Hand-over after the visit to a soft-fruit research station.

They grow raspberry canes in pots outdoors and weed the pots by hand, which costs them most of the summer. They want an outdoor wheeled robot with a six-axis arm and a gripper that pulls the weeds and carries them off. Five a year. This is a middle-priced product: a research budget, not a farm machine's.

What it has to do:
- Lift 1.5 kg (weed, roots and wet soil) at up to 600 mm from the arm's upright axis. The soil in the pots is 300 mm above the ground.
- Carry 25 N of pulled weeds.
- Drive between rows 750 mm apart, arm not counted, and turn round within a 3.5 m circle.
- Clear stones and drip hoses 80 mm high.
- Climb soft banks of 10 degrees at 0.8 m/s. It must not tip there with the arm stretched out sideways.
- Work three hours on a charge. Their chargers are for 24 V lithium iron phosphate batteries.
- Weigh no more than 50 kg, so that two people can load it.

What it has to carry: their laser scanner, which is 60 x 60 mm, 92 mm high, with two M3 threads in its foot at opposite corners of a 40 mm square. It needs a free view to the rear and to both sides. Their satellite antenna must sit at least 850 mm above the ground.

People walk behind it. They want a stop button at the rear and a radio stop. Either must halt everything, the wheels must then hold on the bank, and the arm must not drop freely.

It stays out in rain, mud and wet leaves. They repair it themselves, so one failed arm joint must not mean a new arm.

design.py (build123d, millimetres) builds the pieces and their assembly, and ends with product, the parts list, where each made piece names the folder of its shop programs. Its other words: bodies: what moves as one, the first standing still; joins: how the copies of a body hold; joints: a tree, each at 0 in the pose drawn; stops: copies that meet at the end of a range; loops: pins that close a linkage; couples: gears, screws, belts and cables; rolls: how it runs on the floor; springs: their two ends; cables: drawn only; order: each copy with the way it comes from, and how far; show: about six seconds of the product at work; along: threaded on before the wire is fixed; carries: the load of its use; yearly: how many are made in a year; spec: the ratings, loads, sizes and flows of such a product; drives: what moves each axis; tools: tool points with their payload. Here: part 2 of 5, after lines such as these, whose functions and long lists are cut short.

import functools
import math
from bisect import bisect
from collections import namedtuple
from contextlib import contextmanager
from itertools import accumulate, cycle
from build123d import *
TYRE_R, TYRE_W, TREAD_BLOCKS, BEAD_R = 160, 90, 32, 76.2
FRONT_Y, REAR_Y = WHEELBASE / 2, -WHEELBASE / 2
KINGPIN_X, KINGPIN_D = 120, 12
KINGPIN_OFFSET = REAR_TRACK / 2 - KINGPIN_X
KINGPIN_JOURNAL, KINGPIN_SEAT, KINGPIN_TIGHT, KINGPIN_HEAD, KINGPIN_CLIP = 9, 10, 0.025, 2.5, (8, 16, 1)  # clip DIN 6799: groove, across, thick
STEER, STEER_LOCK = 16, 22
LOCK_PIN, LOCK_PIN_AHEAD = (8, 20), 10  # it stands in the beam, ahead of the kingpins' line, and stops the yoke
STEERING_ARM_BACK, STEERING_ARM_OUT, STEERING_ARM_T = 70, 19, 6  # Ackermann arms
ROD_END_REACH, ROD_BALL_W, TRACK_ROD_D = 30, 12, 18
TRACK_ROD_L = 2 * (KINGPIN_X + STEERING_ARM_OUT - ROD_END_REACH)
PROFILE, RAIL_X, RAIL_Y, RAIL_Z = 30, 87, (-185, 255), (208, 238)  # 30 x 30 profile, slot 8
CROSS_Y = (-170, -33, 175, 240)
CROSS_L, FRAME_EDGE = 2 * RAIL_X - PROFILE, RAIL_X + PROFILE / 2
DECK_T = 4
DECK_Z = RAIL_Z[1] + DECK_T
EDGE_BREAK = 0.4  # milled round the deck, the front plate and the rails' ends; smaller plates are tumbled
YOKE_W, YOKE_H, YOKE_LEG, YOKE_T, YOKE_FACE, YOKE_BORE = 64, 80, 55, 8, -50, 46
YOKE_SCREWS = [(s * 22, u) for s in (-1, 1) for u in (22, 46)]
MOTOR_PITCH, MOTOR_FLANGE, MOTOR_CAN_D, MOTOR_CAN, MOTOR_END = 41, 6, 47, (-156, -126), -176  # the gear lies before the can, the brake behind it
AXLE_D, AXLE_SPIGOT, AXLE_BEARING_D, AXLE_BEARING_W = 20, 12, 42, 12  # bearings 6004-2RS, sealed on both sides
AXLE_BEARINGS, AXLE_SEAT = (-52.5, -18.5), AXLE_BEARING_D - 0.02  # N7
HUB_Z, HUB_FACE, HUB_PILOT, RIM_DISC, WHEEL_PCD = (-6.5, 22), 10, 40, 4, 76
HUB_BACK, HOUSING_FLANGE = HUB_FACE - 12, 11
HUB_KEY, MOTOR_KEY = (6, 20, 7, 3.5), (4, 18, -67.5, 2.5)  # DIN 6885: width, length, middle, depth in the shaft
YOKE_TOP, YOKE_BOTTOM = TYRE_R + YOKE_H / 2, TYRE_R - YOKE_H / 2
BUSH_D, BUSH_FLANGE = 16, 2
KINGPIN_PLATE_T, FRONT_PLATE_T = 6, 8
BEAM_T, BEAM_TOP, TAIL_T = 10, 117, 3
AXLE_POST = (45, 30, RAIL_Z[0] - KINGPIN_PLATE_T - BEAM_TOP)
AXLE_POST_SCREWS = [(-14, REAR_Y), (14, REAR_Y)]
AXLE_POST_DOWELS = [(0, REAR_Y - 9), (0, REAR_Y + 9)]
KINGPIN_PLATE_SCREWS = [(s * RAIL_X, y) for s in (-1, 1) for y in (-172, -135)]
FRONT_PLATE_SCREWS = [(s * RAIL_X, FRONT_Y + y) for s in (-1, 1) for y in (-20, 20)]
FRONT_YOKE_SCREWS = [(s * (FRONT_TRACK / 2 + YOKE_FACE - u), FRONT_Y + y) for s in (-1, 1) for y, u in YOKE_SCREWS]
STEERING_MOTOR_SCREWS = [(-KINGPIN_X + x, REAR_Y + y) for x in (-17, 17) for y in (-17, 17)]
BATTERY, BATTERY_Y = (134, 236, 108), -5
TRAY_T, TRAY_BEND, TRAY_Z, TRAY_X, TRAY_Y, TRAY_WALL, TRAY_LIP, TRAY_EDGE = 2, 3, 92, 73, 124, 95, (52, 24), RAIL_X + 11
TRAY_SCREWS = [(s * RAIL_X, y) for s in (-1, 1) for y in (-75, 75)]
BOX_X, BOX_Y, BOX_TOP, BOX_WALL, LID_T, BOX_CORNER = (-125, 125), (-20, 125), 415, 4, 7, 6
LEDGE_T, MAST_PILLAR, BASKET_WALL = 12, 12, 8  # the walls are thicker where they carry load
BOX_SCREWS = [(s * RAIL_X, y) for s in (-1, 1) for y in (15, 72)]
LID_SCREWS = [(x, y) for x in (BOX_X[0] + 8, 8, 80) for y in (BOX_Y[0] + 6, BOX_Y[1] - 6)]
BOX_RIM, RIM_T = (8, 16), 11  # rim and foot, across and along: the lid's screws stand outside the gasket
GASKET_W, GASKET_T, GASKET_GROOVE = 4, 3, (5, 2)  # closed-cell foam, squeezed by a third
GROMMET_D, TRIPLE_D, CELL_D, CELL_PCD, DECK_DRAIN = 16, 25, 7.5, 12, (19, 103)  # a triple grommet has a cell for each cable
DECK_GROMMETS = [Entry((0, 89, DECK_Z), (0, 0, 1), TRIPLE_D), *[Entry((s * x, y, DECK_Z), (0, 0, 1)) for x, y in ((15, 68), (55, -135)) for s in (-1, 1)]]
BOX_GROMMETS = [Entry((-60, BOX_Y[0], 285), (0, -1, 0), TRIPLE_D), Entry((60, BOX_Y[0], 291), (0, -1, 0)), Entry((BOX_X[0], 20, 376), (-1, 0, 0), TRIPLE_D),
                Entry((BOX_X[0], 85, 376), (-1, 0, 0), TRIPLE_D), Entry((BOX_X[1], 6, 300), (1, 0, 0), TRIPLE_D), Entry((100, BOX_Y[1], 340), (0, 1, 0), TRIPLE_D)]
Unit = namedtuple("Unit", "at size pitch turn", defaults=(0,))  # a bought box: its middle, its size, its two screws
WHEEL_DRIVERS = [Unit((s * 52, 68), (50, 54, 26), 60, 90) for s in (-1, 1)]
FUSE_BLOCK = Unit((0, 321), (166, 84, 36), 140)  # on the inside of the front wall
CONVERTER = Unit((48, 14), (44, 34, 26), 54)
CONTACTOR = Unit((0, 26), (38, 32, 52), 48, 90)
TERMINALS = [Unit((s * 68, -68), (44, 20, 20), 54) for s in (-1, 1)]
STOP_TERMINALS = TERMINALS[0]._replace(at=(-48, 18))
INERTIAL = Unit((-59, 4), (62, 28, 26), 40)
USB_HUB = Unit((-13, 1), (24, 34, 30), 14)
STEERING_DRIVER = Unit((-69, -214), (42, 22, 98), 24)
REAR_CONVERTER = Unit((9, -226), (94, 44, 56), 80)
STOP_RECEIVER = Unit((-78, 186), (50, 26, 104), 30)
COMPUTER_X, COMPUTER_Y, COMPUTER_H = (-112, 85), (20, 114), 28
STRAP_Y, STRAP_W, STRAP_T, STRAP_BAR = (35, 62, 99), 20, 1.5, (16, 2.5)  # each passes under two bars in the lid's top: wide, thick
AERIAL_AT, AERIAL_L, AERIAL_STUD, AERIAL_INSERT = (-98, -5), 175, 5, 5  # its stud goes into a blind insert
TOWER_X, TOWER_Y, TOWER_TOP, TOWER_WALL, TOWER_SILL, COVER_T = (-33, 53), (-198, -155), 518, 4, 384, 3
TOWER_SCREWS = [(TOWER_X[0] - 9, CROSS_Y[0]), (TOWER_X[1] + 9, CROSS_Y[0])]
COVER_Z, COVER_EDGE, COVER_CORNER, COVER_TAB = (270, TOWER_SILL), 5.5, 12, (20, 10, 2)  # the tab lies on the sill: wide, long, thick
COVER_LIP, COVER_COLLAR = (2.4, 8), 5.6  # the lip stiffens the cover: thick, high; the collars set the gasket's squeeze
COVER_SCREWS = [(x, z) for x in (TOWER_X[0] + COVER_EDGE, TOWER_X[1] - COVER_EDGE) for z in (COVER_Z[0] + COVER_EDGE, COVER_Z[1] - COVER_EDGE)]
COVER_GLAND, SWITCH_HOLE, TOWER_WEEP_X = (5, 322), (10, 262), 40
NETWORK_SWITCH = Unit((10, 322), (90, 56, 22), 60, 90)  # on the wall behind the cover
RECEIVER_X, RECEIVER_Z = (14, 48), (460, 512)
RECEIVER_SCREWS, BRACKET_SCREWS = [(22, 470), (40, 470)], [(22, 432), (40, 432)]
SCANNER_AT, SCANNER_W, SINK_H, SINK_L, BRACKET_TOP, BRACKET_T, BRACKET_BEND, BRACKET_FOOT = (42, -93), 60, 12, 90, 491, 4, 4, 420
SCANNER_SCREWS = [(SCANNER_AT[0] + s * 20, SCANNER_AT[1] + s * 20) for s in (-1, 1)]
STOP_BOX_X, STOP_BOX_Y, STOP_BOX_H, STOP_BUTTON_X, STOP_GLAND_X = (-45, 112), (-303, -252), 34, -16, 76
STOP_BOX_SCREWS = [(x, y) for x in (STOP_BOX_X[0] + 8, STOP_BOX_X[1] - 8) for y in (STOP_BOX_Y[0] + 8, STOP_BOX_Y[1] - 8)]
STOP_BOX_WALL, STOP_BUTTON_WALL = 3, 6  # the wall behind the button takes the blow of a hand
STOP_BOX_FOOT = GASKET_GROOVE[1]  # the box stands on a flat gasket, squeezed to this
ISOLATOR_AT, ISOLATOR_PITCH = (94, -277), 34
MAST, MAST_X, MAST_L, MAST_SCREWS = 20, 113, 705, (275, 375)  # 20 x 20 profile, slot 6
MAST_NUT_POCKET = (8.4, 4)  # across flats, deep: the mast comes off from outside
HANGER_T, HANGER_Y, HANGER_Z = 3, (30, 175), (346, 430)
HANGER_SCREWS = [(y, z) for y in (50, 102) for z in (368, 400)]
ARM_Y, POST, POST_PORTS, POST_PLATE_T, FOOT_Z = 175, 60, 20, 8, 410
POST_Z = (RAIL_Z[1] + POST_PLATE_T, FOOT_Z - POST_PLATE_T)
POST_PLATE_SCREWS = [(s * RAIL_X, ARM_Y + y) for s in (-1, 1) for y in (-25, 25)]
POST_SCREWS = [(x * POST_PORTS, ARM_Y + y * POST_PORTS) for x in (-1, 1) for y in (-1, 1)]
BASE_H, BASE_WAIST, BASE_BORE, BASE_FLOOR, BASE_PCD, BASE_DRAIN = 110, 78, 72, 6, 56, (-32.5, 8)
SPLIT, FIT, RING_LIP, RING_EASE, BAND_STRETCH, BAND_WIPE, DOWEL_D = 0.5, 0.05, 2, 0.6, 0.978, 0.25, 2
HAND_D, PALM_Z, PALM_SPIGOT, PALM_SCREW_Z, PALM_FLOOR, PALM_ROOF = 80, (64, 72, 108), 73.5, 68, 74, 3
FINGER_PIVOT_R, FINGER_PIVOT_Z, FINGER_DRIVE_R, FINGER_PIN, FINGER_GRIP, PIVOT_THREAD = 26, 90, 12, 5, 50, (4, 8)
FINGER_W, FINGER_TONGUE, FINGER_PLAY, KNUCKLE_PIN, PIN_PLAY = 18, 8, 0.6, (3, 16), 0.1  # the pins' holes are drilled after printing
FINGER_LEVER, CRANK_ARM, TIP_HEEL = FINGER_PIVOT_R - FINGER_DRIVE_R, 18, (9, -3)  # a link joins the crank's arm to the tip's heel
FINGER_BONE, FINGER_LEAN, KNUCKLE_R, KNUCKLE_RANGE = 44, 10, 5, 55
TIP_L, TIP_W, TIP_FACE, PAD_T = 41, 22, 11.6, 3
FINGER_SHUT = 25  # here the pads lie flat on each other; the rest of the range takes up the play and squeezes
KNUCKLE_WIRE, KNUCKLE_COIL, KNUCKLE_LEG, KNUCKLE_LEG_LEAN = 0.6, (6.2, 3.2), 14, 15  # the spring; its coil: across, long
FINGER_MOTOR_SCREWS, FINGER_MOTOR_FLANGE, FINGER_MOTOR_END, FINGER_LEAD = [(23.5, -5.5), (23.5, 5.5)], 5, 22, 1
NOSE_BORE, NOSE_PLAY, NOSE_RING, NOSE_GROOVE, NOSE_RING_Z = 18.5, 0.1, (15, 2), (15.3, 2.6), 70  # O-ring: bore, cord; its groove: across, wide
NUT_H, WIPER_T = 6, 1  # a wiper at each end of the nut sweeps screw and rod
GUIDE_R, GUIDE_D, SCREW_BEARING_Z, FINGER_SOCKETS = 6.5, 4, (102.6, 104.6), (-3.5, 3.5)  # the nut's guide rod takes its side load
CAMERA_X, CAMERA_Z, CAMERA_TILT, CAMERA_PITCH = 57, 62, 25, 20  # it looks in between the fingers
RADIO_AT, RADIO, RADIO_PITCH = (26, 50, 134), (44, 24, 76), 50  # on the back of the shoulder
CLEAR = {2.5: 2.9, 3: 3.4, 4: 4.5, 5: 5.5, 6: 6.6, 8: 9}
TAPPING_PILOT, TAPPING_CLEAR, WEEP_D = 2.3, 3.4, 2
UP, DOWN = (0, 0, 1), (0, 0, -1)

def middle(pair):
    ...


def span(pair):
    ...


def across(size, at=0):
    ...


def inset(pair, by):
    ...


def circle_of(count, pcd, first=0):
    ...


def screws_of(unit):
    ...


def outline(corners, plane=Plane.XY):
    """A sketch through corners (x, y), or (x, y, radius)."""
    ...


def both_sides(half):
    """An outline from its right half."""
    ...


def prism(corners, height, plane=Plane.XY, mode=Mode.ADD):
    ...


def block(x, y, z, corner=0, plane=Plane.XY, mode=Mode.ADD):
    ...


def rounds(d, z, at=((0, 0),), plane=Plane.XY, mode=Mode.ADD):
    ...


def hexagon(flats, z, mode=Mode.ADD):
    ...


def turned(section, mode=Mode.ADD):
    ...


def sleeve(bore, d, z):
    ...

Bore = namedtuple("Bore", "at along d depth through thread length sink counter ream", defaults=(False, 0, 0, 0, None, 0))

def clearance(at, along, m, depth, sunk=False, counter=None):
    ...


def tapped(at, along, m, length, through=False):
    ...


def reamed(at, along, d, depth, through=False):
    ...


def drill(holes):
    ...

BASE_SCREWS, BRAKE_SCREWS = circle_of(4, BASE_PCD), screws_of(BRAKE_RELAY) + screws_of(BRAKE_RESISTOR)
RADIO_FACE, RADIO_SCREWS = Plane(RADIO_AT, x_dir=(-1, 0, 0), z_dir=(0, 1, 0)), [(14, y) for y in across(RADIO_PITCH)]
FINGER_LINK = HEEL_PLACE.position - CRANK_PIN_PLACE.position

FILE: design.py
FORK, PIN_TIGHT, PIN_RUNNING = across(FINGER_TONGUE + FINGER_PLAY), KNUCKLE_PIN[0] - FIT, KNUCKLE_PIN[0] + PIN_PLAY


def pin_holes(width, *holes):
    return [Bore((x, y, width / 2), DOWN, d, width, True) for d, (x, y) in holes]


CRANK_HOLES = pin_holes(FINGER_W, (FINGER_PIN + PIN_PLAY, (0, 0)), (PIN_TIGHT, (CRANK_ARM, 0)))
ROOT_HOLES = pin_holes(FINGER_TONGUE, (FINGER_PIN + PIN_PLAY, (0, 0)), (PIN_RUNNING, (0, FINGER_BONE)))
TIP_HOLES = pin_holes(TIP_W, (PIN_TIGHT, (0, 0)), (PIN_TIGHT, TIP_HEEL))
LINK_HOLES = pin_holes(FINGER_TONGUE, (PIN_RUNNING, (0, 0)), (PIN_RUNNING, (FINGER_LINK.length, 0)))


def spring_leg_plane(way):
    """At the knuckle, with the leg along y: 1 into the tip, -1 into the root."""
    return Plane.XY.rotated((0, 0, way * KNUCKLE_LEG_LEAN))


def spring_pocket(way, deep, place):
    coil, wide = KNUCKLE_COIL[0], across(KNUCKLE_COIL[1] + 0.4)
    plane = Plane(place * Location(spring_leg_plane(way)))
    rounds(coil + 1, wide, plane=plane, mode=Mode.SUBTRACT)
    block((coil / 2 - deep, coil / 2), sorted((0, way * (KNUCKLE_LEG + 1))), wide, plane=plane, mode=Mode.SUBTRACT)


def make_finger_crank():
    with BuildPart() as part:
        prism([(-19, 5.5), (-19, -5.5), (-3, -11, 6), (9, -11, 6), (CRANK_ARM + 4.5, -4, 4), (CRANK_ARM + 4.5, 4.5, 4), (-11, 8.5, 6)], across(FINGER_W))
        block((-25, 2 - FINGER_LEVER), across(3.3), across(FINGER_W), 1.6, mode=Mode.SUBTRACT)  # takes the nut's trunnions
        prism([(-25, 12), (-25, -12), (-3, -12), (-3, -6.6), (13, -6.6), (13, -12), (25, -12), (25, 12)], FORK, mode=Mode.SUBTRACT)
        drill(CRANK_HOLES)
    return part.part


def make_finger_root():
    tongue, body, knuckle = across(FINGER_TONGUE), (-KNUCKLE_R, 3.6), Pos(0, FINGER_BONE)
    with BuildPart() as part:
        block(body, (0, FINGER_BONE), tongue)
        block(body, (13, FINGER_BONE - 10), across(FINGER_W), 2)
        prism([(-KNUCKLE_R - 1, 4), (1 - KNUCKLE_R, 12), (1 - KNUCKLE_R, 22), (-KNUCKLE_R - 1, 30)], across(FINGER_W), mode=Mode.SUBTRACT)  # clears the screw's bearing
        rounds(12, tongue)
        rounds(2 * KNUCKLE_R, tongue, plane=Plane(knuckle))
        prism([(0, 0), (4.4, 2), (3.5, 8), (0, 8)], tongue, Plane(knuckle))  # the straightened tip stops on this nose
        spring_pocket(-1, 12, knuckle)
        block(across(12), (0, 10), across(KNUCKLE_COIL[1] + 0.4), plane=Plane(knuckle), mode=Mode.SUBTRACT)
        drill(ROOT_HOLES)
    return part.part


def make_finger_tip():
    root = Rot(0, 0, FINGER_SHUT - FINGER_LEAN)
    chin = [tuple(Vector(-KNUCKLE_R, -y).rotate(Axis.Z, -KNUCKLE_RANGE))[:2] for y in (20, 0)]  # the curled tip stops on the root's face
    with BuildPart() as part:
        prism([(-TIP_FACE, -3, 1), (0, -KNUCKLE_R, 3), (TIP_HEEL[0] + 4.5, -8.5, 4), (TIP_HEEL[0] + 4.5, 1, 4), (5, 14, 20), (-4, TIP_L, 4), (-TIP_FACE, TIP_L, 0.8)], across(TIP_W))
        prism([(0, 0), (0, 9), (20, 9), (20, -20), *chin], FORK, Plane(root), Mode.SUBTRACT)
        rounds(2 * KNUCKLE_R + 0.8, FORK, mode=Mode.SUBTRACT)
        spring_pocket(1, 3, root)
        drill(TIP_HOLES)
    return part.part


def make_finger_link():
    with BuildPart() as part:
        with BuildSketch():
            SlotCenterPoint((FINGER_LINK.length / 2, 0), (0, 0), 6.8)
        extrude(amount=FINGER_TONGUE / 2, both=True)
        drill(LINK_HOLES)
    return part.part


FINGER_PAD = Plane((-TIP_FACE, 0, 0), x_dir=(0, 1, 0), z_dir=(-1, 0, 0))
PAD_OUTLINE = [(x, side * (TIP_W - 1) / 2, 2) for x, side in ((8, -1), (TIP_L - 1, -1), (TIP_L - 1, 1), (8, 1))]


def make_finger_pad():
    with BuildPart() as part:
        prism(PAD_OUTLINE, (0, PAD_T))
    return part.part


def spring_leg(way):
    """Where a leg leaves the coil, and which way it runs."""
    plane = spring_leg_plane(way)
    return Plane(plane.from_local_coords(((KNUCKLE_COIL[0] - KNUCKLE_WIRE) / 2, 0, way * (KNUCKLE_COIL[1] / 2 - 0.4))), z_dir=plane.y_dir * way)


def make_knuckle_spring():
    with BuildPart() as part:
        sleeve(KNUCKLE_COIL[0] - 2 * KNUCKLE_WIRE - 0.1, KNUCKLE_COIL[0] + 0.1, across(KNUCKLE_COIL[1]))
        for way in (-1, 1):
            rounds(KNUCKLE_WIRE, (0, KNUCKLE_LEG), plane=spring_leg(way))
    return part.part


NUT_X = (GUIDE_R - 3.2, FINGER_DRIVE_R + 3.2)


def make_finger_motor():
    """With the nose that plugs the palm's floor, its guide rod, the bearing of the screw's tip, and two sockets for supply and bus."""
    face, axis = PALM_Z[0], [(FINGER_DRIVE_R, 0)]
    with BuildPart() as part:
        rounds(16, (FINGER_MOTOR_END + 3, face - 3), axis)
        for y in FINGER_SOCKETS:
            block(across(9, FINGER_DRIVE_R), across(4, y), (FINGER_MOTOR_END, FINGER_MOTOR_END + 3))
        block((1, 27.5), across(22), (face - FINGER_MOTOR_FLANGE, face), 3)
        rounds(NOSE_BORE - NOSE_PLAY, (face, PALM_FLOOR), axis)
        rounds(NOSE_BORE, across(NOSE_GROOVE[1], NOSE_RING_Z), axis, mode=Mode.SUBTRACT)
        rounds(NOSE_GROOVE[0], across(NOSE_GROOVE[1], NOSE_RING_Z), axis)
        rounds(GUIDE_D, (face, PALM_Z[2] - 0.3), [(GUIDE_R, 0)])
        block(NUT_X, across(7), SCREW_BEARING_Z, 3)
        rounds(TAPPING_CLEAR, (face - FINGER_MOTOR_FLANGE, face), FINGER_MOTOR_SCREWS, mode=Mode.SUBTRACT)
        rounds(4.1, (face - 8, SCREW_BEARING_Z[1]), axis, mode=Mode.SUBTRACT)
    return part.part


def make_finger_lead_screw():
    with BuildPart() as part:
        rounds(4, (PALM_Z[0] - 7.9, SCREW_BEARING_Z[1]))
    return part.part


def make_finger_nut():
    with BuildPart() as part:
        block([x - FINGER_DRIVE_R for x in NUT_X], across(FINGER_TONGUE), across(NUT_H), 2)
        rounds(3, across(FINGER_W - 0.4), plane=Plane.XZ)
        rounds(4.2, across(NUT_H), mode=Mode.SUBTRACT)
        rounds(GUIDE_D + 0.04, across(NUT_H), [(GUIDE_R - FINGER_DRIVE_R, 0)], mode=Mode.SUBTRACT)
    return part.part


def make_finger_wiper():
    with BuildPart() as part:
        block([x - FINGER_DRIVE_R for x in NUT_X], across(FINGER_TONGUE), across(WIPER_T), 2)
        rounds(GUIDE_D, across(WIPER_T), [(0, 0), (GUIDE_R - FINGER_DRIVE_R, 0)], mode=Mode.SUBTRACT)
    return part.part


def make_wrist_camera():
    with BuildPart() as part:
        block(across(42), across(23), (0, 22), 4)
        rounds(9, (10.5, 11.5), [(x, 11) for x in (-10, 10)], Plane.XZ.reverse(), Mode.SUBTRACT)
        rounds(TAPPING_CLEAR, (0, 22), circle_of(2, CAMERA_PITCH), mode=Mode.SUBTRACT)
        rounds(6.5, (3, 22), circle_of(2, CAMERA_PITCH), mode=Mode.SUBTRACT)
    return part.part


def make_inline_plug():
    with BuildPart() as part:
        block(across(10), across(6), across(14), 1)
        block(across(4.4), across(1.6), across(14), mode=Mode.SUBTRACT)
    return part.part


def make_shoulder_radio():
    w, t, h = RADIO
    with BuildPart() as part:
        block(across(w), across(h), (0, t))
        chamfer(part.edges().filter_by(Axis.Z), 9)
        chamfer(part.edges().group_by(Axis.Z)[-1], 4)
        rounds(TAPPING_CLEAR, (0, t), RADIO_SCREWS, mode=Mode.SUBTRACT)
        rounds(6.5, (3, t), RADIO_SCREWS, mode=Mode.SUBTRACT)
        rounds(6, (-5, 88), plane=Plane((8, h / 2, 9), z_dir=(0.27, 1, 0)))  # its aerial
    return part.part


# ================================================================ frame
def slotted_square(size, mouth, lip, wide, deep, root, corner):
    """The outline of a square profile with a T slot in each face."""
    h = size / 2
    side = [(h, h, corner), (mouth / 2, h), (mouth / 2, h - lip), (wide / 2, h - lip), (wide / 2, h - deep + (wide - root) / 2), (root / 2, h - deep)]
    side += [(-x, y) for x, y in reversed(side[1:])]
    return [(c[0] * a - c[1] * b, c[0] * b + c[1] * a, *c[2:]) for a, b in ((1, 0), (0, 1), (-1, 0), (0, -1)) for c in side]


PROFILE_30, PROFILE_30_BORE = slotted_square(PROFILE, 8.2, 2.2, 16.5, 9, 9, 2), 6.8
PROFILE_20, PROFILE_20_BORE = slotted_square(MAST, 6.2, 1.8, 11, 6, 5.6, 1.5), 4.2
RAIL_HOLES = [clearance((6, 0, y - RAIL_Y[0]), (-1, 0, 0), 8, 12)._replace(d=8.2) for y in CROSS_Y]
CROSS_HOLES = [tapped((0, 0, 0), UP, 8, 24), tapped((0, 0, CROSS_L), DOWN, 8, 24)]
MAST_HOLES = [tapped((0, 0, MAST_L), DOWN, 5, 12)] + [clearance((0, -4, z - DECK_Z), (0, 1, 0), 5, 8) for z in MAST_SCREWS]


def make_side_rail():
    with BuildPart() as part:
        prism(PROFILE_30, (0, span(RAIL_Y)))
        rounds(PROFILE_30_BORE, (0, span(RAIL_Y)), mode=Mode.SUBTRACT)
        drill(RAIL_HOLES)
    return part.part


def make_cross_member():
    with BuildPart() as part:
        prism(PROFILE_30, (0, CROSS_L))
        rounds(PROFILE_30_BORE, (0, CROSS_L), mode=Mode.SUBTRACT)
        drill(CROSS_HOLES)
    return part.part


def make_mast():
    with BuildPart() as part:
        prism(PROFILE_20, (0, MAST_L))
        rounds(PROFILE_20_BORE, (0, MAST_L), mode=Mode.SUBTRACT)
        drill(MAST_HOLES)
    return part.part


# A laser-cut plate: its outline, thickness, the holes that are cut with it (size, places), and those that are drilled after
Plate = namedtuple("Plate", "corners thick cut drilled", defaults=((),))


def plate(spec, edge=0):
    with BuildPart() as part:
        prism(spec.corners, (0, spec.thick))
        if edge:
            chamfer(part.edges().filter_by(Plane.XY), edge)
        for d, places in spec.cut:
            rounds(d, (0, spec.thick), places, mode=Mode.SUBTRACT)
        if spec.drilled:
            drill(spec.drilled)
    return part.part


def taps(places, m, thick):
    return [tapped((x, y, thick), DOWN, m, thick, True) for x, y in places]


def drills(places, d, thick):
    return [Bore((x, y, thick), DOWN, d, thick, True) for x, y in places]


def reams(places, d, thick):
    return [reamed((x, y, thick), DOWN, d, thick, True) for x, y in places]


DECK_UNITS = [*WHEEL_DRIVERS, CONVERTER, CONTACTOR, *TERMINALS, STOP_TERMINALS]
KINGPINS = [(s * KINGPIN_X, REAR_Y) for s in (-1, 1)]
YOKE_KINGPIN = KINGPIN_OFFSET + YOKE_FACE
LOCK_PIN_IN = (YOKE_LEG - YOKE_KINGPIN + LOCK_PIN[0] / 2) / math.cos(math.radians(STEER_LOCK)) + LOCK_PIN_AHEAD * math.tan(math.radians(STEER_LOCK))
LOCK_PINS = [(s * (KINGPIN_X - LOCK_PIN_IN), REAR_Y + LOCK_PIN_AHEAD) for s in (-1, 1)]
DECK = Plate(both_sides([(78, TOWER_Y[0] - 4, 6), (78, -88, 6), (FRAME_EDGE, -88, 6), (FRAME_EDGE, -44, 6), (BOX_X[1], -44, 6), (BOX_X[1], BOX_Y[1] + 3, 6)]), DECK_T,
             [(CLEAR[6], BOX_SCREWS + TOWER_SCREWS), *[(d, [entry.at[:2] for entry in DECK_GROMMETS if entry.d == d]) for d in (GROMMET_D, TRIPLE_D)]],
             taps([p for u in DECK_UNITS for p in screws_of(u)], 4, DECK_T) + taps([DECK_DRAIN], 8, DECK_T))
FRONT_PLATE = Plate(both_sides([(168, FRONT_Y - 33, 8), (168, FRONT_Y + 33, 8)]), FRONT_PLATE_T, [(CLEAR[6], FRONT_PLATE_SCREWS + FRONT_YOKE_SCREWS)])
KINGPIN_PLATE = Plate([(STOP_BOX_X[0] - 2, STOP_BOX_Y[0], 10), (STOP_BOX_X[1] + 2, STOP_BOX_Y[0], 10), (STOP_BOX_X[1] + 2, REAR_Y - 26, 4), (KINGPIN_X + 25, REAR_Y - 26, 10),
                       *both_sides([(KINGPIN_X + 25, REAR_Y + 26, 10), (FRAME_EDGE, REAR_Y + 26, 4), (FRAME_EDGE, -123, 4), (CROSS_L / 2, -123, 4), (CROSS_L / 2, -155, 10)]),
                       (-KINGPIN_X - 25, REAR_Y - 26, 10), (STOP_BOX_X[0] - 2, REAR_Y - 26, 10)], KINGPIN_PLATE_T,
                      [(CLEAR[6], KINGPIN_PLATE_SCREWS)],
                      reams(KINGPINS, BUSH_D, KINGPIN_PLATE_T) + reams(AXLE_POST_DOWELS, 5, KINGPIN_PLATE_T) + taps(STEERING_MOTOR_SCREWS, 4, KINGPIN_PLATE_T)
                      + [clearance((x, y, KINGPIN_PLATE_T), DOWN, 6, KINGPIN_PLATE_T, sunk=0.1) for x, y in AXLE_POST_SCREWS]
                      + drills(screws_of(STEERING_DRIVER) + screws_of(REAR_CONVERTER), CLEAR[4], KINGPIN_PLATE_T) + drills(STOP_BOX_SCREWS, TAPPING_CLEAR, KINGPIN_PLATE_T))
STOP_BOX_GASKET = Plate([(STOP_BOX_X[i], STOP_BOX_Y[j], 10) for i, j in ((0, 0), (1, 0), (1, 1), (0, 1))], GASKET_T, [(TAPPING_CLEAR, STOP_BOX_SCREWS)])
AXLE_BEAM = Plate(both_sides([(KINGPIN_X + 19, REAR_Y - 19, 16), (KINGPIN_X + 19, REAR_Y + 19, 16)]), BEAM_T, [],
                  reams(KINGPINS, BUSH_D, BEAM_T) + reams(LOCK_PINS, LOCK_PIN[0], BEAM_T) + reams(AXLE_POST_DOWELS, 5, BEAM_T) + drills(AXLE_POST_SCREWS, CLEAR[6], BEAM_T))
TAIL_PLATE = Plate(both_sides([(52, -362, 14), (52, -338, 14), (36, -286, 30), (36, REAR_Y + 19, 6)]), TAIL_T, [(CLEAR[6], AXLE_POST_SCREWS)])
STEERING_ARM = Plate([(-19, -14, 5), (20, -14, 5), (20, -32, 20), *[(STEERING_ARM_OUT + x, -STEERING_ARM_BACK - 11, 10) for x in (11, -11)],
                      (2, -31, 10), (-19, -31, 5)], STEERING_ARM_T,
                     [(CLEAR[8], [(STEERING_ARM_OUT, -STEERING_ARM_BACK)])],
                     taps([(YOKE_FACE + KINGPIN_OFFSET - u, y) for y, u in YOKE_SCREWS if y < 0], 6, STEERING_ARM_T))
POST_PLATE = Plate(both_sides([(FRAME_EDGE, ARM_Y - 40, 8), (FRAME_EDGE, ARM_Y + 40, 8)]), POST_PLATE_T, [(CLEAR[6], POST_PLATE_SCREWS)],
                   [clearance((x, y, 0), UP, 6, POST_PLATE_T, sunk=0.1) for x, y in POST_SCREWS])
FOOT_PLATE = Plate([(-108, ARM_Y - 8, 8), (-44, ARM_Y - 8, 8), (-44, ARM_Y - 44, 20), (44, ARM_Y - 44, 20), (44, ARM_Y + 44, 20), (-108, ARM_Y + 44, 20)], POST_PLATE_T, [],
                   [clearance((x, y, POST_PLATE_T), DOWN, 6, POST_PLATE_T, sunk=0.1) for x, y in POST_SCREWS]
                   + taps([(x, ARM_Y + y) for x, y in BASE_SCREWS], 5, POST_PLATE_T) + drills(screws_of(STOP_RECEIVER), CLEAR[4], POST_PLATE_T)
                   + drills([(BASE_DRAIN[0], ARM_Y + BASE_DRAIN[1])], CLEAR[4], POST_PLATE_T))
HANGER = Plate([(y, z, 4) for y, z in zip((*HANGER_Y, *HANGER_Y[::-1]), (HANGER_Z[0],) * 2 + (HANGER_Z[1],) * 2)], HANGER_T, [(CLEAR[5], HANGER_SCREWS)])


def make_deck(): return plate(DECK, EDGE_BREAK)
def make_front_plate(): return plate(FRONT_PLATE, EDGE_BREAK)
def make_kingpin_plate(): return plate(KINGPIN_PLATE)
def make_axle_beam(): return plate(AXLE_BEAM)
def make_tail_plate(): return plate(TAIL_PLATE)
def make_steering_arm(): return plate(STEERING_ARM)
def make_post_plate(): return plate(POST_PLATE)
def make_foot_plate(): return plate(FOOT_PLATE)
def make_basket_hanger(): return plate(HANGER)


AXLE_POST_HOLES = [hole for z, way in ((0, UP), (AXLE_POST[2], DOWN)) for hole in
                   [tapped((x, y - REAR_Y, z), way, 6, 16) for x, y in AXLE_POST_SCREWS] + [reamed((x, y - REAR_Y, z), way, 5, 8) for x, y in AXLE_POST_DOWELS]]


def make_axle_post():
    with BuildPart() as part:
        block(across(AXLE_POST[0]), across(AXLE_POST[1]), (0, AXLE_POST[2]))
        drill(AXLE_POST_HOLES)
    return part.part


POST_OUTLINE = [(x * POST / 2, y * POST / 2, 4) for x, y in ((1, 1), (-1, 1), (-1, -1), (1, -1))]
POST_ROOM = [(x * a - y * b, x * b + y * a, 2) for a, b in ((1, 0), (0, 1), (-1, 0), (0, -1)) for x, y in ((26, 14), (14, 14), (14, 26))]
POST_HOLES = [tapped((x, y - ARM_Y, z), way, 6, 15) for z, way in ((0, UP), (span(POST_Z), DOWN)) for x, y in POST_SCREWS]


def make_arm_post():
    with BuildPart() as part:
        prism(POST_OUTLINE, (0, span(POST_Z)))
        prism(POST_ROOM, (0, span(POST_Z)), mode=Mode.SUBTRACT)
        rounds(5, (0, span(POST_Z)), [(x, y - ARM_Y) for x, y in POST_SCREWS], mode=Mode.SUBTRACT)
        drill(POST_HOLES)
    return part.part


def make_battery_tray():
    t, r, top = TRAY_T, TRAY_BEND, RAIL_Z[0] - TRAY_Z
    wall = [(TRAY_X, 0, r + t), (TRAY_X, top - t, r), (TRAY_EDGE, top - t), (TRAY_EDGE, top), (TRAY_X - t, top, r + t), (TRAY_X - t, t, r)]
    lip = [(TRAY_Y, 0, r + t), (TRAY_Y, TRAY_LIP[1]), (TRAY_Y - t, TRAY_LIP[1]), (TRAY_Y - t, t, r)]
    with BuildPart() as part:
        prism(both_sides(wall), across(2 * TRAY_WALL), Plane.XZ)
        prism(both_sides(lip), across(2 * TRAY_LIP[0]), Plane.YZ)
        rounds(CLEAR[6], (top - t, top), [(x, y - BATTERY_Y) for x, y in TRAY_SCREWS], mode=Mode.SUBTRACT)
    return part.part


# ================================================================ wheels and steering
MOTOR_SCREWS = [(x * MOTOR_PITCH / 2, y * MOTOR_PITCH / 2) for x in (-1, 1) for y in (-1, 1)]
STEERING_HEX, HEX_PLAY, SET_SCREW_Y = 10, 0.08, (YOKE_H - YOKE_T) / 2
HEX_FLAT = (STEERING_HEX - HEX_PLAY) / 2  # the set screw bears on it


def yoke_holes(steered):
    """The yoke's back lies on z = 0, its legs point to +z, +y is up."""
    top, bottom = YOKE_H / 2, -YOKE_H / 2
    return ([clearance((x, y, 0), UP, 5, YOKE_T) for x, y in MOTOR_SCREWS]
            + [tapped((x, top, u), (0, -1, 0), 6, YOKE_T, True) for x, u in YOKE_SCREWS]
            + [clearance((x, bottom, u), (0, 1, 0), 6, YOKE_T, sunk=0.1) for x, u in YOKE_SCREWS]
            + [reamed((0, bottom, YOKE_KINGPIN), (0, 1, 0), KINGPIN_SEAT, YOKE_T, True)]
            + [Bore((0, top, YOKE_KINGPIN), (0, -1, 0), STEERING_HEX, YOKE_T, True) if steered else reamed((0, top, YOKE_KINGPIN), (0, -1, 0), KINGPIN_SEAT, YOKE_T, True)]
            + [tapped((0, SET_SCREW_Y, YOKE_LEG), DOWN, 4, YOKE_LEG - YOKE_KINGPIN - HEX_FLAT, True)] * steered)


def yoke(steered):
    with BuildPart() as part:
        block(across(YOKE_W), across(YOKE_H), (0, YOKE_LEG))
        block(across(YOKE_W), across(YOKE_H - 2 * YOKE_T), (YOKE_T, YOKE_LEG), mode=Mode.SUBTRACT)
        rounds(YOKE_BORE, (0, YOKE_T), mode=Mode.SUBTRACT)
        drill(yoke_holes(steered))
        if steered:
            with BuildSketch(Plane((0, YOKE_H / 2, YOKE_KINGPIN), x_dir=(1, 0, 0), z_dir=(0, 1, 0))):
                RegularPolygon(STEERING_HEX / 2, 6, major_radius=False)
            extrude(amount=-YOKE_T, mode=Mode.SUBTRACT)
    return part.part


def make_wheel_yoke(): return yoke(False)
def make_steering_yoke(): return yoke(True)


# The kingpin is pressed into the yoke's leg as far as its shoulder, z = 0; a clip behind the leg keeps it there
KINGPIN_GROOVE = (YOKE_T, YOKE_T + KINGPIN_CLIP[2] + FIT)
KINGPIN_END, KINGPIN_SEAT_R, KINGPIN_HEAD_R = KINGPIN_GROOVE[1] + KINGPIN_HEAD, (KINGPIN_SEAT + KINGPIN_TIGHT) / 2, KINGPIN_SEAT / 2 - FIT
KINGPIN_SECTION = [(0, KINGPIN_END), (KINGPIN_HEAD_R, KINGPIN_END, 0.6), (KINGPIN_HEAD_R, YOKE_T), (KINGPIN_SEAT_R, YOKE_T - 0.5), (KINGPIN_SEAT_R, 0),
                   (KINGPIN_D / 2, 0, 0.2), (KINGPIN_D / 2, -KINGPIN_JOURNAL, 0.5), (0, -KINGPIN_JOURNAL)]
KINGPIN_PULL = tapped((0, 0, -KINGPIN_JOURNAL), UP, 5, 7)  # takes the puller


def make_kingpin():
    with BuildPart() as part:
        turned(KINGPIN_SECTION)
        turned([(r, KINGPIN_GROOVE[k]) for r, k in ((KINGPIN_CLIP[0] / 2, 0), (KINGPIN_D, 0), (KINGPIN_D, 1), (KINGPIN_CLIP[0] / 2, 1))], Mode.SUBTRACT)
        drill([KINGPIN_PULL])
    return part.part

INNER_SEAT, OUTER_SEAT = AXLE_BEARINGS[0] + AXLE_BEARING_W, AXLE_BEARINGS[1] - 0.3  # the outer bearing stays clear of its shoulder
BEARING_HOUSING_SECTION = [(AXLE_SEAT / 2, HUB_Z[0], 0.5), (25, HUB_Z[0], 1), (25, YOKE_FACE + HOUSING_FLANGE), (35, YOKE_FACE + HOUSING_FLANGE, 0.5), (35, YOKE_FACE, 0.5),
                           ((YOKE_BORE - FIT) / 2, YOKE_FACE), ((YOKE_BORE - FIT) / 2, YOKE_FACE - 3, 0.5), (AXLE_SEAT / 2, YOKE_FACE - 3, 0.5),
                           (AXLE_SEAT / 2, INNER_SEAT), (18.5, INNER_SEAT), (18.5, OUTER_SEAT), (AXLE_SEAT / 2, OUTER_SEAT)]
BEARING_HOUSING_HOLES = [tapped((x, y, YOKE_FACE), UP, 5, HOUSING_FLANGE, True) for x, y in MOTOR_SCREWS]


def make_bearing_housing():
    with BuildPart() as part:
        turned(BEARING_HOUSING_SECTION)
        drill(BEARING_HOUSING_HOLES)
    return part.part


AXLE_THREAD, AXLE_RELIEF = (12, 24, 44), (9.4, 20)  # M12 and its ends; the relief's size and start
AXLE_SECTION = [(0, AXLE_THREAD[2]), (6, AXLE_THREAD[2], 1.2), (6, AXLE_THREAD[1]), (AXLE_RELIEF[0] / 2, AXLE_THREAD[1]), (AXLE_RELIEF[0] / 2, AXLE_RELIEF[1]),
                (AXLE_D / 2, AXLE_RELIEF[1], 0.8), (AXLE_D / 2, AXLE_BEARINGS[0]), (12.5, AXLE_BEARINGS[0], 0.3), (12.5, AXLE_BEARINGS[0] - 3, 0.3),
                ((AXLE_SPIGOT - 0.03) / 2, AXLE_BEARINGS[0] - 3), ((AXLE_SPIGOT - 0.03) / 2, -78, 0.8), (0, -78)]
AXLE_KEYS = ((HUB_KEY, AXLE_D), (MOTOR_KEY, AXLE_SPIGOT))
KEYWAYS = [((key[0] - 0.03, *key[1:]), shaft) for key, shaft in AXLE_KEYS]  # P9


def key_shape(key, shaft, height, mode=Mode.ADD):
    width, length, at, depth = key
    with BuildSketch(Plane((0, shaft / 2 - depth, at), x_dir=UP, z_dir=(0, 1, 0))) as sketch:
        SlotOverall(length, width)
    extrude(sketch.sketch, height, mode=mode)


def make_axle():
    with BuildPart() as part:
        turned(AXLE_SECTION)
        for key, shaft in KEYWAYS:
            key_shape(key, shaft, key[3] + 1, Mode.SUBTRACT)
    return part.part


def parallel_key(key, shaft):
    with BuildPart() as part:
        key_shape((key[0], key[1] - 0.2, *key[2:]), shaft, key[0])
    return part.part


SPACER_SECTION = [(10.1, INNER_SEAT, 0.3), (13, INNER_SEAT, 0.3), (13, AXLE_BEARINGS[1], 0.3), (10.1, AXLE_BEARINGS[1], 0.3)][::-1]


def make_bearing_spacer():
    with BuildPart() as part:
        turned(SPACER_SECTION)
    return part.part


HUB_BORE, HUB_KEYWAY = AXLE_D + 0.03, 12.8
HUB_SECTION = [(HUB_BORE / 2, HUB_Z[1], 0.5), (HUB_PILOT / 2, HUB_Z[1], 1), (HUB_PILOT / 2, HUB_FACE), (47.5, HUB_FACE, 0.5), (47.5, HUB_BACK, 0.5), (18, HUB_BACK),
               (18, HUB_Z[0] + 2, 0.5), (14, HUB_Z[0] + 2), (14, HUB_Z[0], 0.3), (HUB_BORE / 2, HUB_Z[0], 0.4)]
WHEEL_BOLTS = circle_of(4, WHEEL_PCD, 45)
HUB_HOLES = [tapped((x, y, HUB_BACK), UP, 8, HUB_FACE - HUB_BACK, True) for x, y in WHEEL_BOLTS]


def make_wheel_hub():
    with BuildPart() as part:
        turned(HUB_SECTION)
        block((0, HUB_KEYWAY), across(HUB_KEY[0]), HUB_Z, mode=Mode.SUBTRACT)
        drill(HUB_HOLES)
    return part.part


TRACK_ROD_SECTION = [(0, TRACK_ROD_L), (TRACK_ROD_D / 2, TRACK_ROD_L, 1), (TRACK_ROD_D / 2, 0, 1), (0, 0)]
TRACK_ROD_HOLES = [tapped((0, 0, 0), UP, 8, 18), tapped((0, 0, TRACK_ROD_L), DOWN, 8, 18)]


def make_track_rod():
    with BuildPart() as part:
        turned(TRACK_ROD_SECTION)
        drill(TRACK_ROD_HOLES)
    return part.part


def make_rod_end():
    with BuildPart() as part:
        rounds(24, across(8))
        rounds(13, (10, ROD_END_REACH - 9), plane=Plane.YZ)
        block((9, ROD_END_REACH), across(20), (4, 9), mode=Mode.SUBTRACT)
        block((9, ROD_END_REACH), across(20), (-9, -4), mode=Mode.SUBTRACT)
        rounds(8, (10, ROD_END_REACH + 14), plane=Plane.YZ)
        Sphere(8.05, mode=Mode.SUBTRACT)
    return part.part


def make_rod_end_ball():
    with BuildPart() as part:
        Sphere(8)
        block(across(20), across(20), across(ROD_BALL_W), mode=Mode.INTERSECT)
        rounds(8.1, across(ROD_BALL_W), mode=Mode.SUBTRACT)
    return part.part


def make_kingpin_bush():
    bore = (KINGPIN_D + 0.06) / 2
    with BuildPart() as part:
        turned([(bore, BUSH_FLANGE, 0.3), (11, BUSH_FLANGE), (11, 0), (BUSH_D / 2 + 0.015, 0), (BUSH_D / 2 + 0.015, -6, 0.4), (bore, -6, 0.3)])
    return part.part


def tyre_section(less):
    """The carcass under the tread, on the XZ plane."""
    with BuildSketch(Plane.XZ) as sketch:
        with Locations((114, 0)):
            RectangleRounded(80 - 2 * less, TYRE_W - 4 - 2 * less, 37 - less)
        with Locations((BEAD_R + 15, 0)):
            Rectangle(30, 64 - 2 * less)
        with Locations((BEAD_R / 2, 0)):
            Rectangle(BEAD_R, TYRE_W, mode=Mode.SUBTRACT)
    return sketch.sketch


def make_tyre():
    pitch, r, side = 360 / TREAD_BLOCKS, TYRE_R, TYRE_W / 2
    rows = [([(r - 9, -8.5), (r - 0.4, -8.5), (r, 0), (r - 0.4, 8.5), (r - 9, 8.5)], 0, (r, 0, 0)),
            *[([(r - 9, s * 11.5), (r - 1, s * 11.5), (r - 6.5, s * 28), (r - 17, s * 25)], 0.5, (r - 3.7, s * 20, s * 18)) for s in (-1, 1)],
            *[([(r - 19, s * 28), (r - 9.5, s * 32), (r - 22, s * (side - 2)), (r - 33, s * side), (r - 34, s * (side - 5))], 0, None) for s in (-1, 1)]]
    knobs = []
    for section, stagger, dimple in rows:
        with BuildPart() as knob:
            revolve(outline(section, Plane.XZ).rotate(Axis.Z, -0.41 * pitch), Axis.Z, 0.82 * pitch)
            if dimple:
                with Locations(Pos(dimple[0], 0, dimple[1]) * Rot(0, -dimple[2], 0)):
                    Box(4, 10, 6, mode=Mode.SUBTRACT)
        knobs += [knob.part.rotate(Axis.Z, (k + stagger) * pitch) for k in range(TREAD_BLOCKS)]
    with BuildPart() as part:
        revolve(tyre_section(0), Axis.Z)
        add(knobs)
        revolve(tyre_section(7), Axis.Z, mode=Mode.SUBTRACT)
    return part.part


VALVE = Plane((0, 80, 18), z_dir=(0, -0.42, 1))


def make_inner_tube():
    with BuildPart() as part:
        revolve(tyre_section(7.1), Axis.Z)
        revolve(tyre_section(8.3) & Pos(BEAD_R + 101.2, 0) * Box(200, 10, 200, mode=Mode.PRIVATE), Axis.Z, mode=Mode.SUBTRACT)
        rounds(7, (0, 30), plane=VALVE)
    return part.part


def make_rim():
    seat, face = BEAD_R - 0.02, HUB_FACE
    with BuildPart() as part:
        turned([(HUB_PILOT / 2 + 0.1, face), (seat - 2, face), (seat - 2, -34, 1), (87, -34, 0.6), (87, -32.1), (seat, -32.1), (seat, 32.1), (87, 32.1), (87, 34, 0.6),
                (seat - 2, 34, 1), (seat - 2, face + RIM_DISC), (HUB_PILOT / 2 + 0.1, face + RIM_DISC)])
        rounds(CLEAR[8], (face, face + RIM_DISC), WHEEL_BOLTS, mode=Mode.SUBTRACT)
        rounds(8, (-8, 52), plane=VALVE, mode=Mode.SUBTRACT)
    return part.part


MOTOR_FACE = YOKE_FACE - YOKE_T


def make_wheel_gearmotor():
    back, can = MOTOR_FACE - MOTOR_FLANGE, MOTOR_CAN_D / 2
    with BuildPart() as part:
        turned([(10.1, MOTOR_FACE + 2), ((YOKE_BORE - FIT) / 2, MOTOR_FACE + 2, 0.5), ((YOKE_BORE - FIT) / 2, back), (22.5, back), (22.5, MOTOR_CAN[1]),
                (can, MOTOR_CAN[1], 0.5), (can, MOTOR_CAN[0], 1.5), (18.5, MOTOR_CAN[0]), (18.5, MOTOR_END, 2), (0, MOTOR_END), (0, -82.1), (10.1, -82.1)])
        block(across(54), across(54), (back, MOTOR_FACE), 6)
        rounds(20.2, (back, MOTOR_FACE), mode=Mode.SUBTRACT)
        rounds(CLEAR[5], (back, MOTOR_FACE), MOTOR_SCREWS, mode=Mode.SUBTRACT)
    return part.part


def make_wheel_gearmotor_output():
    with BuildPart() as part:
        sleeve(AXLE_SPIGOT, 20, (-82, MOTOR_FACE + 1.5))
        block(across(MOTOR_KEY[0]), (0, 7.8), (-82, MOTOR_FACE + 1.5), mode=Mode.SUBTRACT)
    return part.part


STEERING_MOTOR_H = 96


def make_steering_gearmotor():
    with BuildPart() as part:
        turned([(6.1, 0), (19, 0), (19, 48, 0.8), (18, 48), (18, STEERING_MOTOR_H, 1), (0, STEERING_MOTOR_H), (0, 12.1), (6.1, 12.1)])
        block(across(44), across(44), (0, 4), 5)
        rounds(12.2, (0, 4), mode=Mode.SUBTRACT)
        rounds(CLEAR[4], (0, 4), [(x + KINGPIN_X, y - REAR_Y) for x, y in STEERING_MOTOR_SCREWS], mode=Mode.SUBTRACT)
    return part.part


def make_steering_encoder_cap():
    with BuildPart() as part:
        revolve(outline([(0, 0), (15.5, 0), (15.5, 50, 13), (0, 50)], Plane.XZ), Axis.Z)
    return part.part


def make_steering_shaft():
    journal = YOKE_TOP - RAIL_Z[0]
    with BuildPart() as part:
        rounds(KINGPIN_D, (journal + 0.2, 12))
        hexagon(STEERING_HEX - HEX_PLAY, (journal - YOKE_T, journal + 0.2))
    return part.part


# ================================================================ enclosures and what stands on them
def wall_hole(d, at, way, depth):
    rounds(d, (-depth, 1), plane=Plane(at, z_dir=way), mode=Mode.SUBTRACT)


MAST_NUTS = [Plane((MAST_X, BOX_Y[0] + MAST_PILLAR - MAST_NUT_POCKET[1], z), x_dir=UP, z_dir=(0, 1, 0)) for z in MAST_SCREWS]


BOX_OPENING = [inset(side, rim) for side, rim in zip((BOX_X, BOX_Y), BOX_RIM)]


def gasket_edge(width):
    """The corners of a line round the opening, half that width outside the gasket's middle."""
    out = 4 + width / 2
    (left, right), (rear, front) = (inset(side, -out) for side in BOX_OPENING)
    return [(x, y, out) for x, y in ((left, rear), (right, rear), (right, front), (left, front))]


def gasket_ring(width, z, mode=Mode.ADD):
    plane = Plane.XY.offset(z[0])
    extrude(outline(gasket_edge(width), plane) - outline(gasket_edge(-width), plane), span(z), mode=mode)


def make_enclosure_gasket():
    with BuildPart() as part:
        gasket_ring(GASKET_W, (0, GASKET_T))
    return part.part


def make_main_enclosure():
    """Four walls on the deck, which cools the drivers; a gasket lies in the foot and in the rim."""
    top, (groove_w, groove_deep) = BOX_TOP - LID_T, GASKET_GROOVE
    with BuildPart() as part:
        block(BOX_X, BOX_Y, (DECK_Z, top), BOX_CORNER)
        block(inset(BOX_X, BOX_WALL), inset(BOX_Y, BOX_WALL), (DECK_Z + LEDGE_T, top), BOX_CORNER - BOX_WALL, mode=Mode.SUBTRACT)
        block(across(2 * RAIL_X - 14), BOX_OPENING[1], (DECK_Z, DECK_Z + LEDGE_T), 4, mode=Mode.SUBTRACT)
        for walls, rims, length, plane in ((BOX_X, BOX_OPENING[0], (-BOX_Y[1], -BOX_Y[0]), Plane.XZ), (BOX_Y, BOX_OPENING[1], BOX_X, Plane.YZ)):
            for wall, rim in zip(inset(walls, BOX_WALL), rims):
                prism([(wall, top), (rim, top), (rim, top - RIM_T), (wall, top - RIM_T - abs(rim - wall))], inset(length, BOX_WALL), plane)
        block((MAST_X - MAST / 2 - 2, BOX_X[1] - 2), (BOX_Y[0] + 2, BOX_Y[0] + MAST_PILLAR), (DECK_Z, top))
        block((BOX_X[1] - BASKET_WALL, BOX_X[1] - 2), (HANGER_Y[0] - 10, BOX_Y[1] - 2), (DECK_Z, top))
        for z in (DECK_Z, top - groove_deep):
            gasket_ring(groove_w, (z, z + groove_deep), Mode.SUBTRACT)
        rounds(TAPPING_PILOT, (top - RIM_T, top), LID_SCREWS, mode=Mode.SUBTRACT)
        for x, z in screws_of(FUSE_BLOCK):
            wall_hole(CLEAR[4], (x, BOX_Y[1], z), (0, 1, 0), BOX_WALL)
        rounds(CLEAR[6], (DECK_Z, DECK_Z + LEDGE_T), BOX_SCREWS, mode=Mode.SUBTRACT)
        for at, way, d in BOX_GROMMETS:
            wall_hole(d, at, way, BOX_WALL + 0.5)
        for z in MAST_SCREWS:
            wall_hole(CLEAR[5], (MAST_X, BOX_Y[0], z), (0, -1, 0), MAST_PILLAR)
        with BuildSketch(*MAST_NUTS):
            RegularPolygon(MAST_NUT_POCKET[0] / 2, 6, major_radius=False)
        extrude(amount=MAST_NUT_POCKET[1], mode=Mode.SUBTRACT)
        for y, z in HANGER_SCREWS:
            wall_hole(CLEAR[5], (BOX_X[1], y, z), (1, 0, 0), BASKET_WALL)
    return part.part


def make_enclosure_lid():
    z = (0, LID_T)
    with BuildPart() as part:
        block(BOX_X, BOX_Y, z, BOX_CORNER)
        chamfer(part.edges().group_by(Axis.Z)[-1], 1.5)
        rounds(TAPPING_CLEAR, z, LID_SCREWS, mode=Mode.SUBTRACT)
        rounds(CLEAR[4], z, screws_of(INERTIAL) + screws_of(USB_HUB), mode=Mode.SUBTRACT)
        rounds(AERIAL_INSERT - 0.04, (1.2, LID_T), [AERIAL_AT], mode=Mode.SUBTRACT)
        wide, thick = STRAP_BAR
        for y in STRAP_Y:  # the straps' grooves drain over the lid's ends
            block(BOX_X, across(STRAP_W + 2, y), (LID_T - thick - STRAP_T - 0.5, LID_T), mode=Mode.SUBTRACT)
            for x in inset(COMPUTER_X, wide / 2):
                block(across(wide, x), across(STRAP_W + 2, y), (LID_T - thick, LID_T))
    return part.part


def cover_mouth(less=0):
    """The corners of the opening behind the cover; its bevels leave room for the screws."""
    (left, right), (low, high) = (inset(side, TOWER_WALL + less) for side in (TOWER_X, COVER_Z))
    c = COVER_CORNER - less * (2 - math.sqrt(2))
    return [(left + c, low), (right - c, low), (right, low + c), (right, high - c), (right - c, high), (left + c, high), (left, high - c), (left, low + c)]


def make_rear_enclosure():
    """An upright case. Its upper half is open to the rear; the cover shuts the lower half, which drains to the front."""
    z, floor, upper_room = (DECK_Z, TOWER_TOP), DECK_Z + TOWER_WALL + 1, (TOWER_SILL, TOWER_TOP - TOWER_WALL)
    lying, inside = Plane.XZ, inset(TOWER_X, TOWER_WALL)  # its normal is -y
    wall, back, rim = -TOWER_Y[1], TOWER_WALL - TOWER_Y[1], -TOWER_Y[0]
    posts = [(x, z) for x in inside for z in (upper_room[0] + 2, upper_room[1])]
    with BuildPart() as part:
        block(TOWER_X, z, (wall, rim), 6, lying)
        block((TOWER_SCREWS[0][0] - 9, TOWER_SCREWS[1][0] + 9), (CROSS_Y[0] - 15, TOWER_Y[1]), (DECK_Z, DECK_Z + LEDGE_T))
        block(inside, upper_room, (back, rim), 2, lying, Mode.SUBTRACT)
        prism(cover_mouth(), (back, rim), lying, Mode.SUBTRACT)
        block(inside, (floor, middle(COVER_Z)), (back, rim - 14), 2, lying, Mode.SUBTRACT)
        rounds(6, (back, rim), posts, lying)
        rounds(TAPPING_PILOT, (rim - 10, rim), posts + COVER_SCREWS, lying, Mode.SUBTRACT)
        for rib in inset(upper_room, 22):
            block((inside[0], inside[0] + 2), across(2, rib), (back, rim - 4), plane=lying)
        block((inside[0], RECEIVER_X[0] - 2), across(2, upper_room[1] - 22), (back, back + 2), plane=lying)
        rounds(CLEAR[6], (DECK_Z, DECK_Z + LEDGE_T), TOWER_SCREWS, mode=Mode.SUBTRACT)
        for d, places in ((CLEAR[4], RECEIVER_SCREWS + BRACKET_SCREWS + screws_of(NETWORK_SWITCH)), (GROMMET_D, [SWITCH_HOLE]),
                          (WEEP_D, [(TOWER_WEEP_X, floor + WEEP_D / 4)])):
            rounds(d, (wall, back), places, lying, Mode.SUBTRACT)
    return part.part


def make_rear_cover():
    """Its inner face is z = 0."""
    (lip_t, lip_h), (tab_w, tab_l, tab_t), gap = COVER_LIP, COVER_TAB, GASKET_GROOVE[1]
    with BuildPart() as part:
        block(TOWER_X, COVER_Z, (0, COVER_T), 3)
        chamfer(part.edges().group_by(Axis.Z)[-1], 1)
        prism(cover_mouth(0.4), (-lip_h, 0))
        prism(cover_mouth(0.4 + lip_t), (-lip_h, 0), mode=Mode.SUBTRACT)
        rounds(COVER_COLLAR, (-gap, 0), COVER_SCREWS)
        prism([(TOWER_SILL - 2, 0), (TOWER_SILL + 0.3, 0), (TOWER_SILL + 0.3, -tab_l), (TOWER_SILL + tab_t, -tab_l), (TOWER_SILL + tab_t, COVER_T), (TOWER_SILL - 2, COVER_T)],
              across(tab_w, middle(TOWER_X)), Plane.YZ)
        rounds(TAPPING_CLEAR, (-gap, COVER_T), COVER_SCREWS, mode=Mode.SUBTRACT)
        rounds(12.4, (0, COVER_T), [COVER_GLAND], mode=Mode.SUBTRACT)
    return part.part


COVER_GASKET = Plate([(TOWER_X[i], COVER_Z[j], 3) for i, j in ((0, 0), (1, 0), (1, 1), (0, 1))], GASKET_T, [(COVER_COLLAR, COVER_SCREWS)])


def make_rear_cover_gasket():
    with BuildPart() as part:
        add(plate(COVER_GASKET))
        prism(cover_mouth(), (0, GASKET_T), mode=Mode.SUBTRACT)
    return part.part


ISOLATOR_SCREWS = screws_of(Unit(ISOLATOR_AT, None, ISOLATOR_PITCH, 90))


def make_stop_box():
    with BuildPart() as part:
        block(STOP_BOX_X, STOP_BOX_Y, (STOP_BOX_FOOT, STOP_BOX_H), 10)
        chamfer(part.edges().group_by(Axis.Z)[-1], 3)
        block(inset(STOP_BOX_X, STOP_BOX_WALL), (STOP_BOX_Y[0] + STOP_BUTTON_WALL, STOP_BOX_Y[1] - STOP_BOX_WALL), (0, STOP_BOX_H - 4), 7, mode=Mode.SUBTRACT)
        rounds(11, (STOP_BOX_FOOT, STOP_BOX_H - 4), STOP_BOX_SCREWS)
        rounds(TAPPING_PILOT, (0, 12), STOP_BOX_SCREWS, mode=Mode.SUBTRACT)
        rounds(8, (STOP_BOX_H - 10, STOP_BOX_H - 4), ISOLATOR_SCREWS)
        rounds(TAPPING_PILOT, (STOP_BOX_H - 10, STOP_BOX_H), ISOLATOR_SCREWS, mode=Mode.SUBTRACT)
        rounds(12.4, (STOP_BOX_H - 4, STOP_BOX_H), [ISOLATOR_AT], mode=Mode.SUBTRACT)
        wall_hole(16.4, (STOP_BUTTON_X, STOP_BOX_Y[0], 15), (0, -1, 0), STOP_BUTTON_WALL + 1)
        wall_hole(12.4, (STOP_GLAND_X, STOP_BOX_Y[1], 15), (0, 1, 0), 4)
    return part.part


SINK_Y = (SCANNER_AT[1] + SCANNER_W / 2 - SINK_L, SCANNER_AT[1] + SCANNER_W / 2)
SINK_FINS = [(-30, -27), (-24, -16), (-13, -10.5), (-7.5, -5), (-1.5, 1.5), (5, 7.5), (10.5, 13), (16, 24), (27, 30)]
SINK_OUTLINE = [(-30, 0), (30, 0), *[p for a, b in SINK_FINS[::-1] for p in ((b, 5), (b, SINK_H), (a, SINK_H), (a, 5))][1:-1]]
SINK_HOLES = [clearance((SCANNER_AT[0] - x, 0, y - SINK_Y[0]), (0, 1, 0), 3, SINK_H) for x, y in SCANNER_SCREWS]


def make_scanner_heat_sink():
    with BuildPart() as part:
        prism(SINK_OUTLINE, (0, SINK_L))
        drill(SINK_HOLES)
    return part.part


BRACKET_X = across(SCANNER_W, SCANNER_AT[0])
BRACKET_TAPS = [tapped((x, TOWER_Y[1], z), (0, 1, 0), 4, BRACKET_T, True) for x, z in BRACKET_SCREWS]


def make_scanner_bracket():
    back, t, r = TOWER_Y[1], BRACKET_T, BRACKET_BEND
    with BuildPart() as part:
        prism([(back, BRACKET_FOOT), (back + t, BRACKET_FOOT), (back + t, BRACKET_TOP - t, r), (SINK_Y[1], BRACKET_TOP - t), (SINK_Y[1], BRACKET_TOP), (back, BRACKET_TOP, r + t)],
              BRACKET_X, Plane.YZ)
        rounds(CLEAR[3], (BRACKET_TOP - t, BRACKET_TOP), SCANNER_SCREWS, mode=Mode.SUBTRACT)
        rounds(CLEAR[4], (-back - t, -back), RECEIVER_SCREWS, Plane.XZ, Mode.SUBTRACT)
        drill(BRACKET_TAPS)
    return part.part


def sunk_screw_heads(places, plane, d=4):
    """The screws that close a bought case."""
    rounds(d + 0.8, (-1.5, 0), places, plane, Mode.SUBTRACT)
    rounds(d, (-1.5, -0.3), places, plane)
    rounds(0.4 * d, (-1.2, 0), places, plane, Mode.SUBTRACT)


def make_laser_scanner():
    with BuildPart() as part:
        block(across(SCANNER_W), across(SCANNER_W), (0, 42), 4)
        chamfer(part.edges().group_by(Axis.Z)[-1], 3)
        turned([(0, 42), (26, 42), (23.5, 76), (0, 76)])
        block(across(34), (8, 28), (42, 76), 4)
        block(across(52), (-26, 29), (76, 82), 12)
        block(across(50.4), (-25.2, 28.2), (82, 83), 11.2)  # the cap's seam
        block(across(52), (-26, 29), (83, 91), 12)
        chamfer(part.edges().group_by(Axis.Z)[-1], 3)
        block(across(34), (-14, 20), (91, 92), 8)
        for corners, z in (([(x, y) for x in across(35) for y in (-17.5, 20.5)], 91), (circle_of(4, 66, 45), 42)):
            sunk_screw_heads(corners, Plane.XY.offset(z))
        back = Plane.XZ.offset(SCANNER_W / 2)
        block(across(30, -3), (10, 30), (-0.5, 0), 2, back, Mode.SUBTRACT)  # the seat of its type plate
        sunk_screw_heads([(x, z) for x in across(46) for z in (5, 33)], back, 3)
        rounds(3, (0, 8), [(x - SCANNER_AT[0], y - SCANNER_AT[1]) for x, y in SCANNER_SCREWS], mode=Mode.SUBTRACT)
    return part.part


def eared_unit(unit, fins=0):
    """A bought unit with a screw ear at each end."""
    length, width, height = unit.size
    with BuildPart() as part:
        block(across(length), across(width), (0, height), 2)
        block(across(unit.pitch + 9), across(min(width, 20)), (0, 4), 3)
        rounds(CLEAR[4], (0, 4), circle_of(2, unit.pitch), mode=Mode.SUBTRACT)
        for k in range(fins):
            block(across(2.5, (k - (fins - 1) / 2) * length / (fins + 1)), across(width), (height - 6, height), mode=Mode.SUBTRACT)
    return part.part


def cased_unit(unit, corner=3, edge=1.5):
    """A bought unit with two threads in its floor."""
    length, width, height = unit.size
    with BuildPart() as part:
        block(across(length), across(width), (0, height), corner)
        chamfer(part.edges().group_by(Axis.Z)[-1], edge)
        rounds(4, (0, 7), circle_of(2, unit.pitch), mode=Mode.SUBTRACT)
    return part.part


def make_inertial_sensor():
    (length, width, top), bevel = INERTIAL.size, 21
    slope = Plane((0, (bevel - width) / 2, top - bevel / 2), (1, 0, 0), (0, -1, 1))
    vent = slope.shift_origin(slope.from_local_coords((12, 0)))
    with BuildPart() as part:
        add(cased_unit(INERTIAL))
        block(across(2 * length), across(2 * width), (0, top), plane=slope, mode=Mode.SUBTRACT)
        rounds(25, (-1.5, 0), plane=vent, mode=Mode.SUBTRACT)
        rounds(18, (-1.5, 0), plane=vent)
        for turn in range(0, 180, 45):  # the spokes of its vent
            block(across(26), across(1.6), (-1.5, 0), plane=Plane(Location(vent) * Rot(0, 0, turn)))
        block((-22, 8), (10.5, 14), (top - 2, top + 4), 1)  # its terminals' hood
        for y in (-8, -2, 9):
            block((-23, -6), across(2.5, y), (-1.5, 0), plane=slope, mode=Mode.SUBTRACT)
        sunk_screw_heads([(x, 10) for x in across(length - 9)], slope, 3)
    return part.part
